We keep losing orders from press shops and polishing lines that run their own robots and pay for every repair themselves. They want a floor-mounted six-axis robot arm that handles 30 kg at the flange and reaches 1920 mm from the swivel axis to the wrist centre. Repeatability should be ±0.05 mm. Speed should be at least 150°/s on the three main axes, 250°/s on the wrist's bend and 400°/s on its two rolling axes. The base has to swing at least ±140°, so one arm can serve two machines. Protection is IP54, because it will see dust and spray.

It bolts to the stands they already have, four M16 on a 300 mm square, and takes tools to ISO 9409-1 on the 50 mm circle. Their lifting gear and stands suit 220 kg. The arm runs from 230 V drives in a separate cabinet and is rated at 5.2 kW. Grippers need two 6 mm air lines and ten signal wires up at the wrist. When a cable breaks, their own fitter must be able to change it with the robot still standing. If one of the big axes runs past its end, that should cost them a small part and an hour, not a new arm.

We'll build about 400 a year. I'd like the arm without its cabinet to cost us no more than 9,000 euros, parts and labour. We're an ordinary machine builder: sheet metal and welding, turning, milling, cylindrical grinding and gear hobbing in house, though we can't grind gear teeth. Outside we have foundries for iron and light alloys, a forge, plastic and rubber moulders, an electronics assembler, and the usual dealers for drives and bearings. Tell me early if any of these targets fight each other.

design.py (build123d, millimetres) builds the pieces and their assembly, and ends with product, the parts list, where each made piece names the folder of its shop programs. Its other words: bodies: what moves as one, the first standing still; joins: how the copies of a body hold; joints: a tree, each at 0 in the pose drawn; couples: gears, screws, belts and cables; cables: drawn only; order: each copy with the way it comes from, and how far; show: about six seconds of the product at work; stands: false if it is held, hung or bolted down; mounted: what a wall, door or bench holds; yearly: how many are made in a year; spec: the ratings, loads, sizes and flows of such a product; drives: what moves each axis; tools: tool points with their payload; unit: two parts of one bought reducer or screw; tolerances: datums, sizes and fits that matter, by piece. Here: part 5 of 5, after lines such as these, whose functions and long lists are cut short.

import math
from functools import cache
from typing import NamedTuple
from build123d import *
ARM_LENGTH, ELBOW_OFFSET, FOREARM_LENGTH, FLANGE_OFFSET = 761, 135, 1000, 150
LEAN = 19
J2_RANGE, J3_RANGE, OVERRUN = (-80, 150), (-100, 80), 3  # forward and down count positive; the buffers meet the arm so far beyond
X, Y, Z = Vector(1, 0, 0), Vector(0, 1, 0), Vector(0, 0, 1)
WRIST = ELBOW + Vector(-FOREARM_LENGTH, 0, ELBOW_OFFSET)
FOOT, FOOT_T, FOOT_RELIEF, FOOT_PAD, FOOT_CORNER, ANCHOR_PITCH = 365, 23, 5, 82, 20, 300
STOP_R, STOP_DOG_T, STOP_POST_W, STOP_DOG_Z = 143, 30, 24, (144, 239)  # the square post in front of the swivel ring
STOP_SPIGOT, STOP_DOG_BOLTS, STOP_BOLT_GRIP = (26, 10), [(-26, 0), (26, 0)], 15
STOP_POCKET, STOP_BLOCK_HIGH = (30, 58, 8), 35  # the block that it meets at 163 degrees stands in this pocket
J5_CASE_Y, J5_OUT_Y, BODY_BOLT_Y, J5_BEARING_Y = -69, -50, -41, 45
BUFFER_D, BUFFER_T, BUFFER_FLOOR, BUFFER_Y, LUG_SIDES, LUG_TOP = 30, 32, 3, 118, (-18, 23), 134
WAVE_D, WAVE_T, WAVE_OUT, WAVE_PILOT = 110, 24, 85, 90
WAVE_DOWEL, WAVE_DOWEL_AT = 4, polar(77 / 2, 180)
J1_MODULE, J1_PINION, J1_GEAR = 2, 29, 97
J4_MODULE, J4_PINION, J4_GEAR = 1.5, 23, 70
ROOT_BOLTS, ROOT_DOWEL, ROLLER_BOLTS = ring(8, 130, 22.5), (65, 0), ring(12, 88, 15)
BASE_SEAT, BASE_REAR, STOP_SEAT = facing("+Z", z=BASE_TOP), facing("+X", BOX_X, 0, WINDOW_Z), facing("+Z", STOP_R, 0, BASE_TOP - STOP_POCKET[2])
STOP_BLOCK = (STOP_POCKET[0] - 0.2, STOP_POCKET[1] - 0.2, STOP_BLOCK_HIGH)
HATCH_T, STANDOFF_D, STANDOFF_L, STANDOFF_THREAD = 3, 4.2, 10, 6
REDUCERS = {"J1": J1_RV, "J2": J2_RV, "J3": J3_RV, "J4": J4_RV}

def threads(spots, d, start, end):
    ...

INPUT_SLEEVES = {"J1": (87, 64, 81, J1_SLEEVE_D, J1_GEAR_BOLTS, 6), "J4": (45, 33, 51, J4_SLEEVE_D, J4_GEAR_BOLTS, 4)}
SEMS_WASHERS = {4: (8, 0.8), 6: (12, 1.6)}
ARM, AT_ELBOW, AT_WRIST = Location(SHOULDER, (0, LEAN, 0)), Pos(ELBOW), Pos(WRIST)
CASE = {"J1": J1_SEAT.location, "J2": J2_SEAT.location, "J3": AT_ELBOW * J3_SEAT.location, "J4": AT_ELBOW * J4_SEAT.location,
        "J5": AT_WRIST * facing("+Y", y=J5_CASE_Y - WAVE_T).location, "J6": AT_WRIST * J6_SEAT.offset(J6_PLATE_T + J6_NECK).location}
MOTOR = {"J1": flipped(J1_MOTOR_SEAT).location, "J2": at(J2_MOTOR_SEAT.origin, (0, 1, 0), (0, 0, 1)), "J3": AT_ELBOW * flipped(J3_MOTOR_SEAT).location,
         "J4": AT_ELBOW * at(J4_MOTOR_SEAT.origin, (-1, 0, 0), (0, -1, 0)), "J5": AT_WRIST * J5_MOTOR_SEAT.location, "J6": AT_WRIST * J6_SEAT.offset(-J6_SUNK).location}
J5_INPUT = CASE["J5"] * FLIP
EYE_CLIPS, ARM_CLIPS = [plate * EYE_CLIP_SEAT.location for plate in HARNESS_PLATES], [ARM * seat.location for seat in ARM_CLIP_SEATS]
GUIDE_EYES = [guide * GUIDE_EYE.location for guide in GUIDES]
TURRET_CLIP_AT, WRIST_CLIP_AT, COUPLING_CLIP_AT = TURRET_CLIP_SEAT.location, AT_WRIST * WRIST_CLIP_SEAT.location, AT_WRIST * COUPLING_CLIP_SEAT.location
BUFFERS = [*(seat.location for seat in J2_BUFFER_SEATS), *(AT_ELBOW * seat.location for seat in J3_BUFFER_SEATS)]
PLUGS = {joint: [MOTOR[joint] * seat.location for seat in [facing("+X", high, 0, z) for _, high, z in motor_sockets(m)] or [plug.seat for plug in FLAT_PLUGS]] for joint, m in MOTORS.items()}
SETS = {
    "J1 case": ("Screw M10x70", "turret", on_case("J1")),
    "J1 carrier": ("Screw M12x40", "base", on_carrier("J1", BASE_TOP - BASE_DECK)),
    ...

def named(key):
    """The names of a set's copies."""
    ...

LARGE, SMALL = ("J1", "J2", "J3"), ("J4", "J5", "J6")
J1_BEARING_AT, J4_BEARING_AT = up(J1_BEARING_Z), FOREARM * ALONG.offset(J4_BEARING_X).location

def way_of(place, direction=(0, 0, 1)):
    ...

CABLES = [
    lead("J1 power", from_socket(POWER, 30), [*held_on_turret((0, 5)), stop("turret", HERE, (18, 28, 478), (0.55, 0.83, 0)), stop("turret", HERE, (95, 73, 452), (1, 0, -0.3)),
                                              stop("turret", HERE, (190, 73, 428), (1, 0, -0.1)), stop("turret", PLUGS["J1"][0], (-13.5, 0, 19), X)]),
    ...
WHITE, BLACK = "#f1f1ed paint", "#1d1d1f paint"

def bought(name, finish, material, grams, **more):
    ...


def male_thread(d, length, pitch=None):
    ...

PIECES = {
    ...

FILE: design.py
    "Standoff": bought(f"blind self-clinching standoff M3x{STANDOFF_L}", "zinc steel", "steel", 1, threads=threads([(0, 0)], 3, STANDOFF_L, STANDOFF_L - STANDOFF_THREAD)),
    "Grease plug": bought("taper plug DIN 906 M8x1, with thread sealant", "blackened steel", "steel", 2, threads=male_thread(8, 8, 1)),
    "Button screw M4x12": {"bought": "ISO7380 M4x12"},
    **{piece: {"bought": f"ISO2338 {piece.split()[1]}"} for piece, _, _ in SETS.values() if piece.startswith("Dowel")},
    **{piece: {"bought": f"ISO4762 {piece.split()[1]}", "finish": "blackened steel"} for piece, _, _ in SETS.values() if piece.startswith("Screw")},
    **{piece: {"bought": f"ISO4026 {piece.split()[2]}", "finish": "blackened steel"} for piece, _, _ in SETS.values() if piece.startswith("Set screw")},
    **{f"Sems screw M{d}x{length}": bought(f"cap screw with captive washer ISO 10644 M{d}x{length} 10.9", finish, "steel", grams, threads=male_thread(d, length - SEMS_WASHERS[d][1]))
       for d, length, finish, grams in ((4, 20, "blackened steel", 3), (6, 30, WHITE, 10), (6, 40, "blackened steel", 12))},  # those of the root are touched up with the forearm
}
MOTOR_COPY = {"J1": ("Swivel motor", 1), "J2": ("Shoulder motor", 1), "J3": ("Elbow motor", 1), "J4": ("Wrist motor", 1), "J5": ("Wrist motor", 2), "J6": ("Wrist motor", 3)}


def motor_fixed(joint):
    name, k = MOTOR_COPY[joint]
    return [f"{name}{part}-{k}" for part in ("", " stator", " brake", " encoder")]


def rotor(joint):
    return "{} rotor-{}".format(*MOTOR_COPY[joint])


def plugs(joint):
    k = int(joint[1])
    return [f"Power plug-{k}", f"Encoder plug-{k}"] if k < 4 else [f"Small plug-{k - 3}", f"Small encoder plug-{k - 3}"]


def case_of(joint):
    return [f"{joint} reducer case-1", f"{joint} main bearing-1", f"{joint} main bearing-2"] if joint in REDUCERS else [f"{joint} circular spline-1", f"{joint} crossed roller bearing-1"]


def unit(joint):
    return case_of(joint) + ([f"{joint} reducer carrier-1", f"{joint} reducer input-1"] if joint in REDUCERS else [f"{joint} flexspline-1", f"{joint} wave generator-1"])


def drive_side(joint):
    return motor_fixed(joint) + plugs(joint) + case_of(joint) + [f"{joint} case O-ring-1"] * (joint in REDUCERS)


def both(piece):
    return [f"{piece}-1", f"{piece}-2"]


COUPLING_COPIES = [*both("Power coupling"), *both("Signal coupling"), "Signal coupling-3"]
BODIES = {
    "base": ["Base-1", "J1 reducer carrier-1", "J1 carrier O-ring-1", "J1 drain O-ring-1", "Cable tube-1", *both("Tube bush"), "Stop block-1"],
    "turret": ["Turret-1", *drive_side("J1"), *drive_side("J2"), *both("Motor O-ring"), "J1 gear bearing outer-1", "J1 lip seal-1", "Stop dog-1", *both("Shoulder buffer"),
               "Harness plate-1", "Harness clip-1", "Turret clip-1"],
    "lower arm": ["Lower arm-1", "J2 reducer carrier-1", "J3 reducer carrier-1", "J2 carrier O-ring-1", "J3 carrier O-ring-1", *both("Hose guide"), *both("Guide bush"), "Harness clip-3", "Harness clip-4"],
    "elbow": ["Elbow housing-1", *drive_side("J3"), *drive_side("J4"), "Motor O-ring-3", "J4 motor O-ring-1", "J4 gear bearing outer-1", "J4 lip seal-1", *both("Elbow buffer"),
              "Harness plate-2", "Harness clip-2", "J4 bearing flange-1", "Forearm bearing inner-1"],
    "forearm": ["Forearm tube-1", "Wrist housing-1", "J4 reducer carrier-1", "J4 carrier O-ring-1", "J4 output disc-1", "Cable sleeve-1", *drive_side("J5"), "J5 motor plate-1", "Tension block-1",
                "Push screw-1", "Lock nut-1", "Belt-1", "Trunnion-1", "J5 support bearing inner-1", "Belt cover-1", "Cable cover-1", "User socket-1", "Air fitting-3", "Air fitting-4",
                "Forearm bearing outer-1", "Sleeve liner-1", "Cable gland-1", "Neck hatch-1", "Neck gasket-1", "Coupling clip-1", "Coupling holder-1", *COUPLING_COPIES, "Wrist clip-1", "Coil bush-1"],
    "wrist": ["Wrist body-1", "J5 flexspline-1", "J5 support bearing outer-1", *drive_side("J6"), "J6 motor plate-1", "J6 motor O-ring-1", "J6 case O-ring-1", "Power lead clip-1", "Encoder lead clip-1"],
    "flange": ["Tool flange-1", "J6 flexspline-1", "J6 flange O-ring-1"],
    "J1 gear": ["J1 gear-1", "J1 reducer input-1", "J1 gear bearing inner-1"], "J1 rotor": [rotor("J1"), "J1 pinion-1", "Pinion washer-1"],
    "J2 rotor": [rotor("J2"), "J2 reducer input-1"], "J3 rotor": [rotor("J3"), "J3 reducer input-1"],
    "J4 gear": ["J4 gear-1", "J4 reducer input-1", "J4 gear bearing inner-1"], "J4 rotor": [rotor("J4"), "J4 pinion-1", "Shaft washer-1"],
    "J5 input": ["Wrist pulley-1", "J5 wave generator-1", "Shaft washer-3"], "J5 rotor": [rotor("J5"), "Motor pulley-1", "Shaft washer-2"],
    "J6 rotor": [rotor("J6"), "J6 wave generator-1", "Shaft washer-4"],
}
for key, (_, body, _) in SETS.items():
    BODIES[body] += named(key)


def hinge(name, on, moves, place, axis, limits=None):
    return {"name": name, "type": "hinge", "on": on, "moves": moves, "at": list(place.position), "axis": list(axis), **({"range": limits} if limits else {})}


def put(copies, way=None, travel=60):
    copies = [copies] if isinstance(copies, str) else copies
    return {"put": copies, "from": [round(v, 4) for v in way], "travel": travel} if way else {"put": copies}


def fit(key, travel=None):
    """The steps that put in a set, each part along its own axis."""
    piece, _, spots = SETS[key]
    ways = {}
    for name, place in zip(named(key), spots):
        ways.setdefault(tuple(round(v, 4) for v in way_of(place)), []).append(name)
    return [put(names, way, travel or (int(piece.rpartition("x")[2]) + 4 if "x" in piece else 14)) for way, names in ways.items()]


def group(name, *steps):
    return {"group": name, "steps": list(steps)}


def sealed_unit(joint):
    """The input gear of J2 and J3 goes in on its motor."""
    way = way_of(CASE[joint])
    return [put(unit(joint) if joint in INPUT_SLEEVES else unit(joint)[:-1]), put(f"{joint} case O-ring-1", -way, 130), put(f"{joint} carrier O-ring-1", way, 20),
            *[put(f"{joint} drain O-ring-1", way, 20)] * (joint == "J1")]


def sealed_motor(joint):
    way = way_of(MOTOR[joint])
    steps = [put(motor_fixed(joint) + [rotor(joint)]), put(f"Motor O-ring-{joint[1]}" if joint in LARGE else f"{joint} motor O-ring-1", way, 70)]
    return steps + ([put(f"{joint} reducer input-1", way), *fit(f"{joint} shaft")] if joint in ("J2", "J3") else [])


def plug_in(joint):
    return [put(plugs(joint), way_of(PLUGS[joint][0]), 14), *(fit(f"{joint} plugs") if joint in SMALL else [])]


def buffers(name, seats, key):
    return [*(put(copy, way_of(seat), 10) for copy, seat in zip(both(name), seats)), *fit(key, BUFFER_T + 12)]


def clamp_bundle(body, k):
    return [put(f"Harness clip-{k + 1}", way_of(EYE_CLIPS[k]), 30), *fit(f"{body} harness clip"), *fit(f"{body} harness nut")]


ORDER = [
    put("Base-1"),
    group("J1 reducer", *sealed_unit("J1"), *fit("J1 dowel"), put("J1 gear-1", Z), *fit("J1 gear"), put(["J1 gear bearing inner-1", "J1 gear bearing outer-1"], Z, 20)),
    group("swivel", put("Turret-1"), put("J1 lip seal-1", -Z, 100), put("@J1 reducer", -Z, 100), *fit("J1 case")),
    put("Stop block-1", Z), *fit("stop block"),
    put("@swivel", Z, 100), *fit("J1 carrier"), put("Cable tube-1", -Z, 320), *fit("cable tube"), put("Tube bush-1", Z, 30), put("Tube bush-2", -Z, 30), *fit("base grease"),
    {"put": ["Stop dog-1"], "path": [[0, 0, -2 * STOP_SPIGOT[1]], [-80, 0, 0]]}, {"put": named("stop dog"), "path": [[0, 0, -52], [-80, 0, 0]]},
    put("Turret clip-1", way_of(TURRET_CLIP_AT), 30), *fit("turret clip"),
    group("J1 motor", *sealed_motor("J1"), put("J1 pinion-1", -Z), put("Pinion washer-1", -Z, 10), *fit("J1 shaft")),
    put("@J1 motor", Z, 300), *fit("J1 motor"),
    group("J2 reducer", *sealed_unit("J2"), *fit("J2 dowel")), put("@J2 reducer", Y, 120), *fit("J2 case"), *fit("turret grease"),
    group("J2 motor", *sealed_motor("J2")), put("@J2 motor", -Y, 220), *fit("J2 motor"),
    put("Harness plate-1", Y), *fit("turret harness"),
    put("Lower arm-1", Y, 120), *fit("J2 carrier"), *buffers("Shoulder buffer", BUFFERS[:2], "J2 buffers"),
    group("J3 reducer", *sealed_unit("J3"), *fit("J3 dowel")), group("J3 motor", *sealed_motor("J3")),

    group("J4 reducer", *sealed_unit("J4"), *fit("J4 dowel"), put("J4 gear-1", X, 40), *fit("J4 gear"), put(["J4 gear bearing inner-1", "J4 gear bearing outer-1"], X, 20)),
    group("J4 motor", *sealed_motor("J4"), put("J4 pinion-1", -X, 40), put("Shaft washer-1", -X, 10), *fit("J4 shaft")),
    group("elbow", put("Elbow housing-1"), put("J4 lip seal-1", -X, 100), put("@J4 reducer", -X, 100), put("J4 bearing flange-1", -X, 30), *fit("J4 case"), *fit("J4 drain"),
          put(["Forearm bearing inner-1", "Forearm bearing outer-1"], -X, 20), *fit("forearm bearing"),
          put("@J4 motor", X, 240), *fit("J4 motor"), put("@J3 reducer", Y, 100), *fit("J3 case"), put("@J3 motor", -Y, 200), *fit("J3 motor"), *fit("elbow grease"),
          *buffers("Elbow buffer", BUFFERS[2:], "J3 buffers"), put("Harness plate-2", Y), *fit("elbow harness")),
    put("@elbow", -Y, 120), *fit("J3 carrier"), *fit("arm grease"), put(both("Hose guide"), Y), *fit("hose guides"),
    group("J4 output", put("J4 output disc-1"), put("Cable sleeve-1", X, 20)),
    put("@J4 output", -X, 160), *fit("J4 carrier"), put("Sleeve liner-1", X, 160),
    group("forearm", put("Wrist housing-1"), *fit("seam dowel"), put("Forearm tube-1", X), *fit("seam"), *fit("root dowel"), put(["User socket-1", "Air fitting-3", "Air fitting-4"], Z, 20)),
    put("@forearm", -X), *({"put": [name], "path": [[-34, 0, 0], [0, *spot]]} for name, spot in zip(named("root"), [(u, -v) for u, v in ROOT_BOLTS])),
    group("wrist body", put("Wrist body-1"), put(named("J5 dowel"), -Y, 20)), put("@wrist body", -X, 140), put(unit("J5"), -Y, 70), *fit("J5 case"), *fit("J5 output"),
    group("J6 motor", *sealed_motor("J6"), put("J6 motor plate-1", -X, 40), *fit("J6 motor")),
    put("@J6 motor", -X, 160), *fit("J6 plate"),
    *plug_in("J6"), put(["Power lead clip-1", "Encoder lead clip-1"], Y, 50), *fit("lead clips"),  # through the open bore of the bearing
    put(["J5 support bearing inner-1", "J5 support bearing outer-1"], Y, 40), put("Trunnion-1", Y, 40), *fit("trunnion"), put("Coil bush-1", Y, 40), put("Wrist clip-1", Y, 20), *fit("wrist clip"),
    group("J6 reducer", put(unit("J6")), put("J6 case O-ring-1", X, 30), *fit("J6 dowel"), *fit("J6 oil")),
    put("@J6 reducer", -X, 40), *fit("J6 case"), put("Shaft washer-4", -X, 30), *fit("J6 shaft"), put("J6 flange O-ring-1", -X, 20), put("Tool flange-1", -X, 20), *fit("flange"), *fit("flange grease"),
    group("J5 motor", put("J5 motor plate-1"), put(motor_fixed("J5") + [rotor("J5")], Y, 40), *fit("J5 motor"), put("Motor pulley-1", -Y, 40), put("Shaft washer-2", -Y, 10), *fit("J5 shaft"), *plug_in("J5")),
    {"put": ["@J5 motor"], "path": [[-4, 0, 0], [0, -140, 0]]}, *fit("J5 plate washers"), *fit("J5 plate"),
    group("tensioner", put("Tension block-1"), put("Lock nut-1", -X, 10), put("Push screw-1", -X, 34)), put("@tensioner", -Y, 20), *fit("tension block"),
    put("Belt-1", -Y, 30), put("Wrist pulley-1", -Y, 40), put("Shaft washer-3", -Y, 10), *fit("J5 input shaft"),
    *(step for joint in (*LARGE, "J4") for step in plug_in(joint)),
    *clamp_bundle("turret", 0), *clamp_bundle("elbow", 1), put(["Harness clip-3", "Harness clip-4"], Y, 30), *fit("arm clips"), *fit("arm earth washer"), *fit("arm earth"),
    *(put(bush, way_of(eye), 20) for bush, eye in zip(both("Guide bush"), GUIDE_EYES)),
    {"put": ["Cable gland-1"], "path": [[-24, 0, 0], [0, 120, 0]]},
    group("couplings", put("Coupling holder-1"), put(COUPLING_COPIES, X, 40), put("Coupling clip-1", X, 40)), {"put": ["@couplings"], "path": [[0, 4, 0], [10, 0, -2], [0, 120, 0]]}, *fit("coupling clip"),
    put("Neck gasket-1", Y, 20), put("Neck hatch-1", Y, 20), *fit("neck hatch"),
    put("Belt cover-1", -Y), *fit("belt cover"), put("Cable cover-1", Y), *fit("cable cover"),  # both covers, the seam, and the faces of the forearm's bearing, of J5 and of the J6 motor plate lie on a film of sealant that is left out
    put("Cable seal-1", X, 140), put("Cable entry-1", X, 140), *fit("entry"), *fit("earth washer"), *fit("earth"),
    group("connector plate", put("Connector plate-1"), put(["Connector gasket-1", "Connector gasket-2"], X, 14), put(["Power connector-1", "Signal connector-1"], X, 30), *fit("connectors"),
          put(["Air fitting-1", "Air fitting-2"], X, 14)),
    put("Gasket-1", X, 20), put("@connector plate", X), *fit("connector plate"),
    group("hatch", put("Battery hatch-1"), put(named("standoffs"), Y, 14), put("Battery board-1", -Y, 20), *fit("board"), put("Battery pad-1", -Y, 20), put("Cell-1", -Y, 20), put("Cell-2", -Y, 20),
          put("Battery clamp-1", -Y, 20), *fit("battery clamp")),
    put("Hatch gasket-1", Y, 20), put("@hatch", Y), *fit("hatch"),
]

product = {
    "name": "Six-axis industrial robot arm, 30 kg, 1920 mm",
    "yearly": 400,
    "pieces": PIECES,
    "bodies": BODIES,
    "joins": [
        ["J1 gear bearing inner-1", "J1 gear-1", "press"], ["J1 lip seal-1", "Turret-1", "press"],
        ["J4 gear bearing inner-1", "J4 gear-1", "press"], ["J4 lip seal-1", "Elbow housing-1", "press"],
        ["J5 support bearing outer-1", "Wrist body-1", "press"], ["Cable sleeve-1", "J4 output disc-1", "glue"],
        *([bush, "Cable tube-1", "press"] for bush in both("Tube bush")), ["Sleeve liner-1", "J4 output disc-1", "stake"], ["Coil bush-1", "Trunnion-1", "press"],
        *([named(key)[0], host, "press"] for key, host in (("J1 dowel", "J1 reducer carrier-1"), ("J2 dowel", "J2 reducer carrier-1"), ("J3 dowel", "J3 reducer carrier-1"),
                                                           ("J4 dowel", "J4 reducer carrier-1"), ("J5 dowel", "Wrist body-1"), ("J6 dowel", "J6 flexspline-1"),
                                                           ("root dowel", "Forearm tube-1"), ("seam dowel", "Wrist housing-1"))),
        *([name, "Battery hatch-1", "press"] for name in named("standoffs")), ["Battery pad-1", "Battery hatch-1", "glue"],
        *([bush, guide, "snap"] for bush, guide in zip(both("Guide bush"), both("Hose guide"))),
        ["Coupling clip-1", "Coupling holder-1", "clamp"], *([copy, "Coupling holder-1", "press"] for copy in COUPLING_COPIES),
    ],
    "joints": [
        hinge("J1", "base", "turret", CASE["J1"], Z, [-160, 160]),
        hinge("J2", "turret", "lower arm", CASE["J2"], -Y, [end + LEAN for end in J2_RANGE]),
        hinge("J3", "lower arm", "elbow", CASE["J3"], -Y, [end - LEAN for end in J3_RANGE]),
        hinge("J4", "elbow", "forearm", CASE["J4"], -X, [-150, 150]),
        hinge("J5", "forearm", "wrist", AT_WRIST, -Y, [-110, 110]),
        hinge("J6", "wrist", "flange", CASE["J6"], -X, [-360, 360]),
        hinge("J1 gear", "turret", "J1 gear", J1_BEARING_AT, Z), hinge("J1 rotor", "turret", "J1 rotor", MOTOR["J1"], Z),
        hinge("J2 rotor", "turret", "J2 rotor", MOTOR["J2"], -Y), hinge("J3 rotor", "elbow", "J3 rotor", MOTOR["J3"], -Y),
        hinge("J4 gear", "elbow", "J4 gear", J4_BEARING_AT, -X), hinge("J4 rotor", "elbow", "J4 rotor", MOTOR["J4"], -X),
        hinge("J5 input", "forearm", "J5 input", J5_INPUT, -Y), hinge("J5 rotor", "forearm", "J5 rotor", MOTOR["J5"], -Y),
        hinge("J6 rotor", "wrist", "J6 rotor", MOTOR["J6"], -X),
    ],
    "couples": [
        {"follows": "J1 gear", "drive": "J1", "ratio": -36.75, "between": ["J1 reducer input-1", "J1 reducer carrier-1"], "unit": True},
        {"follows": "J1 rotor", "drive": "J1 gear", "ratio": -J1_GEAR / J1_PINION, "between": ["J1 pinion-1", "J1 gear-1"]},
        {"follows": "J2 rotor", "drive": "J2", "ratio": 156, "between": ["J2 reducer input-1", "J2 reducer carrier-1"], "unit": True},
        {"follows": "J3 rotor", "drive": "J3", "ratio": -121, "between": ["J3 reducer input-1", "J3 reducer carrier-1"], "unit": True},
        {"follows": "J4 gear", "drive": "J4", "ratio": 27, "between": ["J4 reducer input-1", "J4 reducer carrier-1"], "unit": True},
        {"follows": "J4 rotor", "drive": "J4 gear", "ratio": -J4_GEAR / J4_PINION, "between": ["J4 pinion-1", "J4 gear-1"]},
        {"follows": "J5 input", "drive": "J5", "ratio": -80, "between": ["J5 wave generator-1", "J5 flexspline-1"], "unit": True},
        {"follows": "J5 rotor", "drive": "J5 input", "between": ["Motor pulley-1", "Wrist pulley-1"], "belt": "Belt-1"},
        {"follows": "J6 rotor", "drive": "J6", "ratio": -80, "between": ["J6 wave generator-1", "J6 flexspline-1"], "unit": True},
    ],
    # The motor's torque through its gearing (0.8 with a cycloidal, 0.7 with a strain wave reducer), or what the reducer bears where that is less
    "drives": [{"joint": joint, "by": [motor_fixed(joint)[1], rotor(joint)], "rated": rated, "peak": peak, "speed": speed, "brake": True}
               for joint, rated, peak, speed in (("J1", 800, 2200, 186), ("J2", 1435, 3300, 170), ("J3", 600, 1500, 200), ("J4", 81, 245, 452), ("J5", 82, 178, 330), ("J6", 71, 178, 450))],
    "tools": [{"on": "Tool flange-1", "at": list(WRIST - X * FLANGE_OFFSET), "payload_kg": 30}],
    "cables": CABLES,
    "order": ORDER,
    "show": [
        {"move": {"J1": -55, "J2": 50, "J3": -20, "J4": 0, "J5": 60, "J6": 0}, "seconds": 1.3},
        {"move": {"J1": -55, "J2": 66, "J3": -16, "J5": 40, "J6": 90}, "seconds": 0.7},
        {"move": {"J1": 0, "J2": 15, "J3": -35, "J4": 90, "J5": -45, "J6": -90}, "seconds": 1.2},
        {"move": {"J1": 110, "J2": 60, "J3": -15, "J4": 0, "J5": 45, "J6": -270}, "seconds": 1.4},
        {"move": {"J1": 0, "J2": 0, "J3": 0, "J4": 0, "J5": 0, "J6": 0}, "seconds": 1.4},
    ],
    "stands": False,
    "mounted": ["Base-1"],
    "tolerances": {"Wrist body": {"features": [{"at": [0, J5_OUT_Y - 1, 0], "d": WAVE_OUT, "size": "H7", "position": 0.02},  # pilot and dowel hole for the J5 reducer, cut in one set-up
                                               {"at": [WAVE_DOWEL_AT[0], J5_OUT_Y + 3, 0], "d": WAVE_DOWEL, "size": "H7", "position": 0.02}]}},
    "spec": {"grams": 220000, "ip": 54, "volts": 230, "watts": 5200, "mates": [["Tool flange-1", "PCD 50"], ["Base-1", f"holes {ANCHOR_PITCH}"]],
             "loads": [{"on": "Tool flange-1", "newtons": 300, "way": [0, 0, -1], "at": list(WRIST - X * FLANGE_OFFSET)},
                       {"on": "Stop dog-1", "newtons": 16000, "way": [0, -1, 0], "at": [-STOP_R, STOP_POST_W / 2, STOP_SEAT.origin.Z + STOP_BLOCK_HIGH]},
                       {"on": "Turret-1", "newtons": 52000, "way": [0, -1, 0], "at": [-STOP_R, -STOP_SPIGOT[0] / 2, STOP_DOG_Z[1] + STOP_SPIGOT[1] / 2]},
                       {"on": "Stop block-1", "newtons": 60000, "way": [0, -1, 0], "at": [STOP_R, STOP_BLOCK[1] / 2, STOP_SEAT.origin.Z + STOP_BLOCK_HIGH - 3]}]},
}
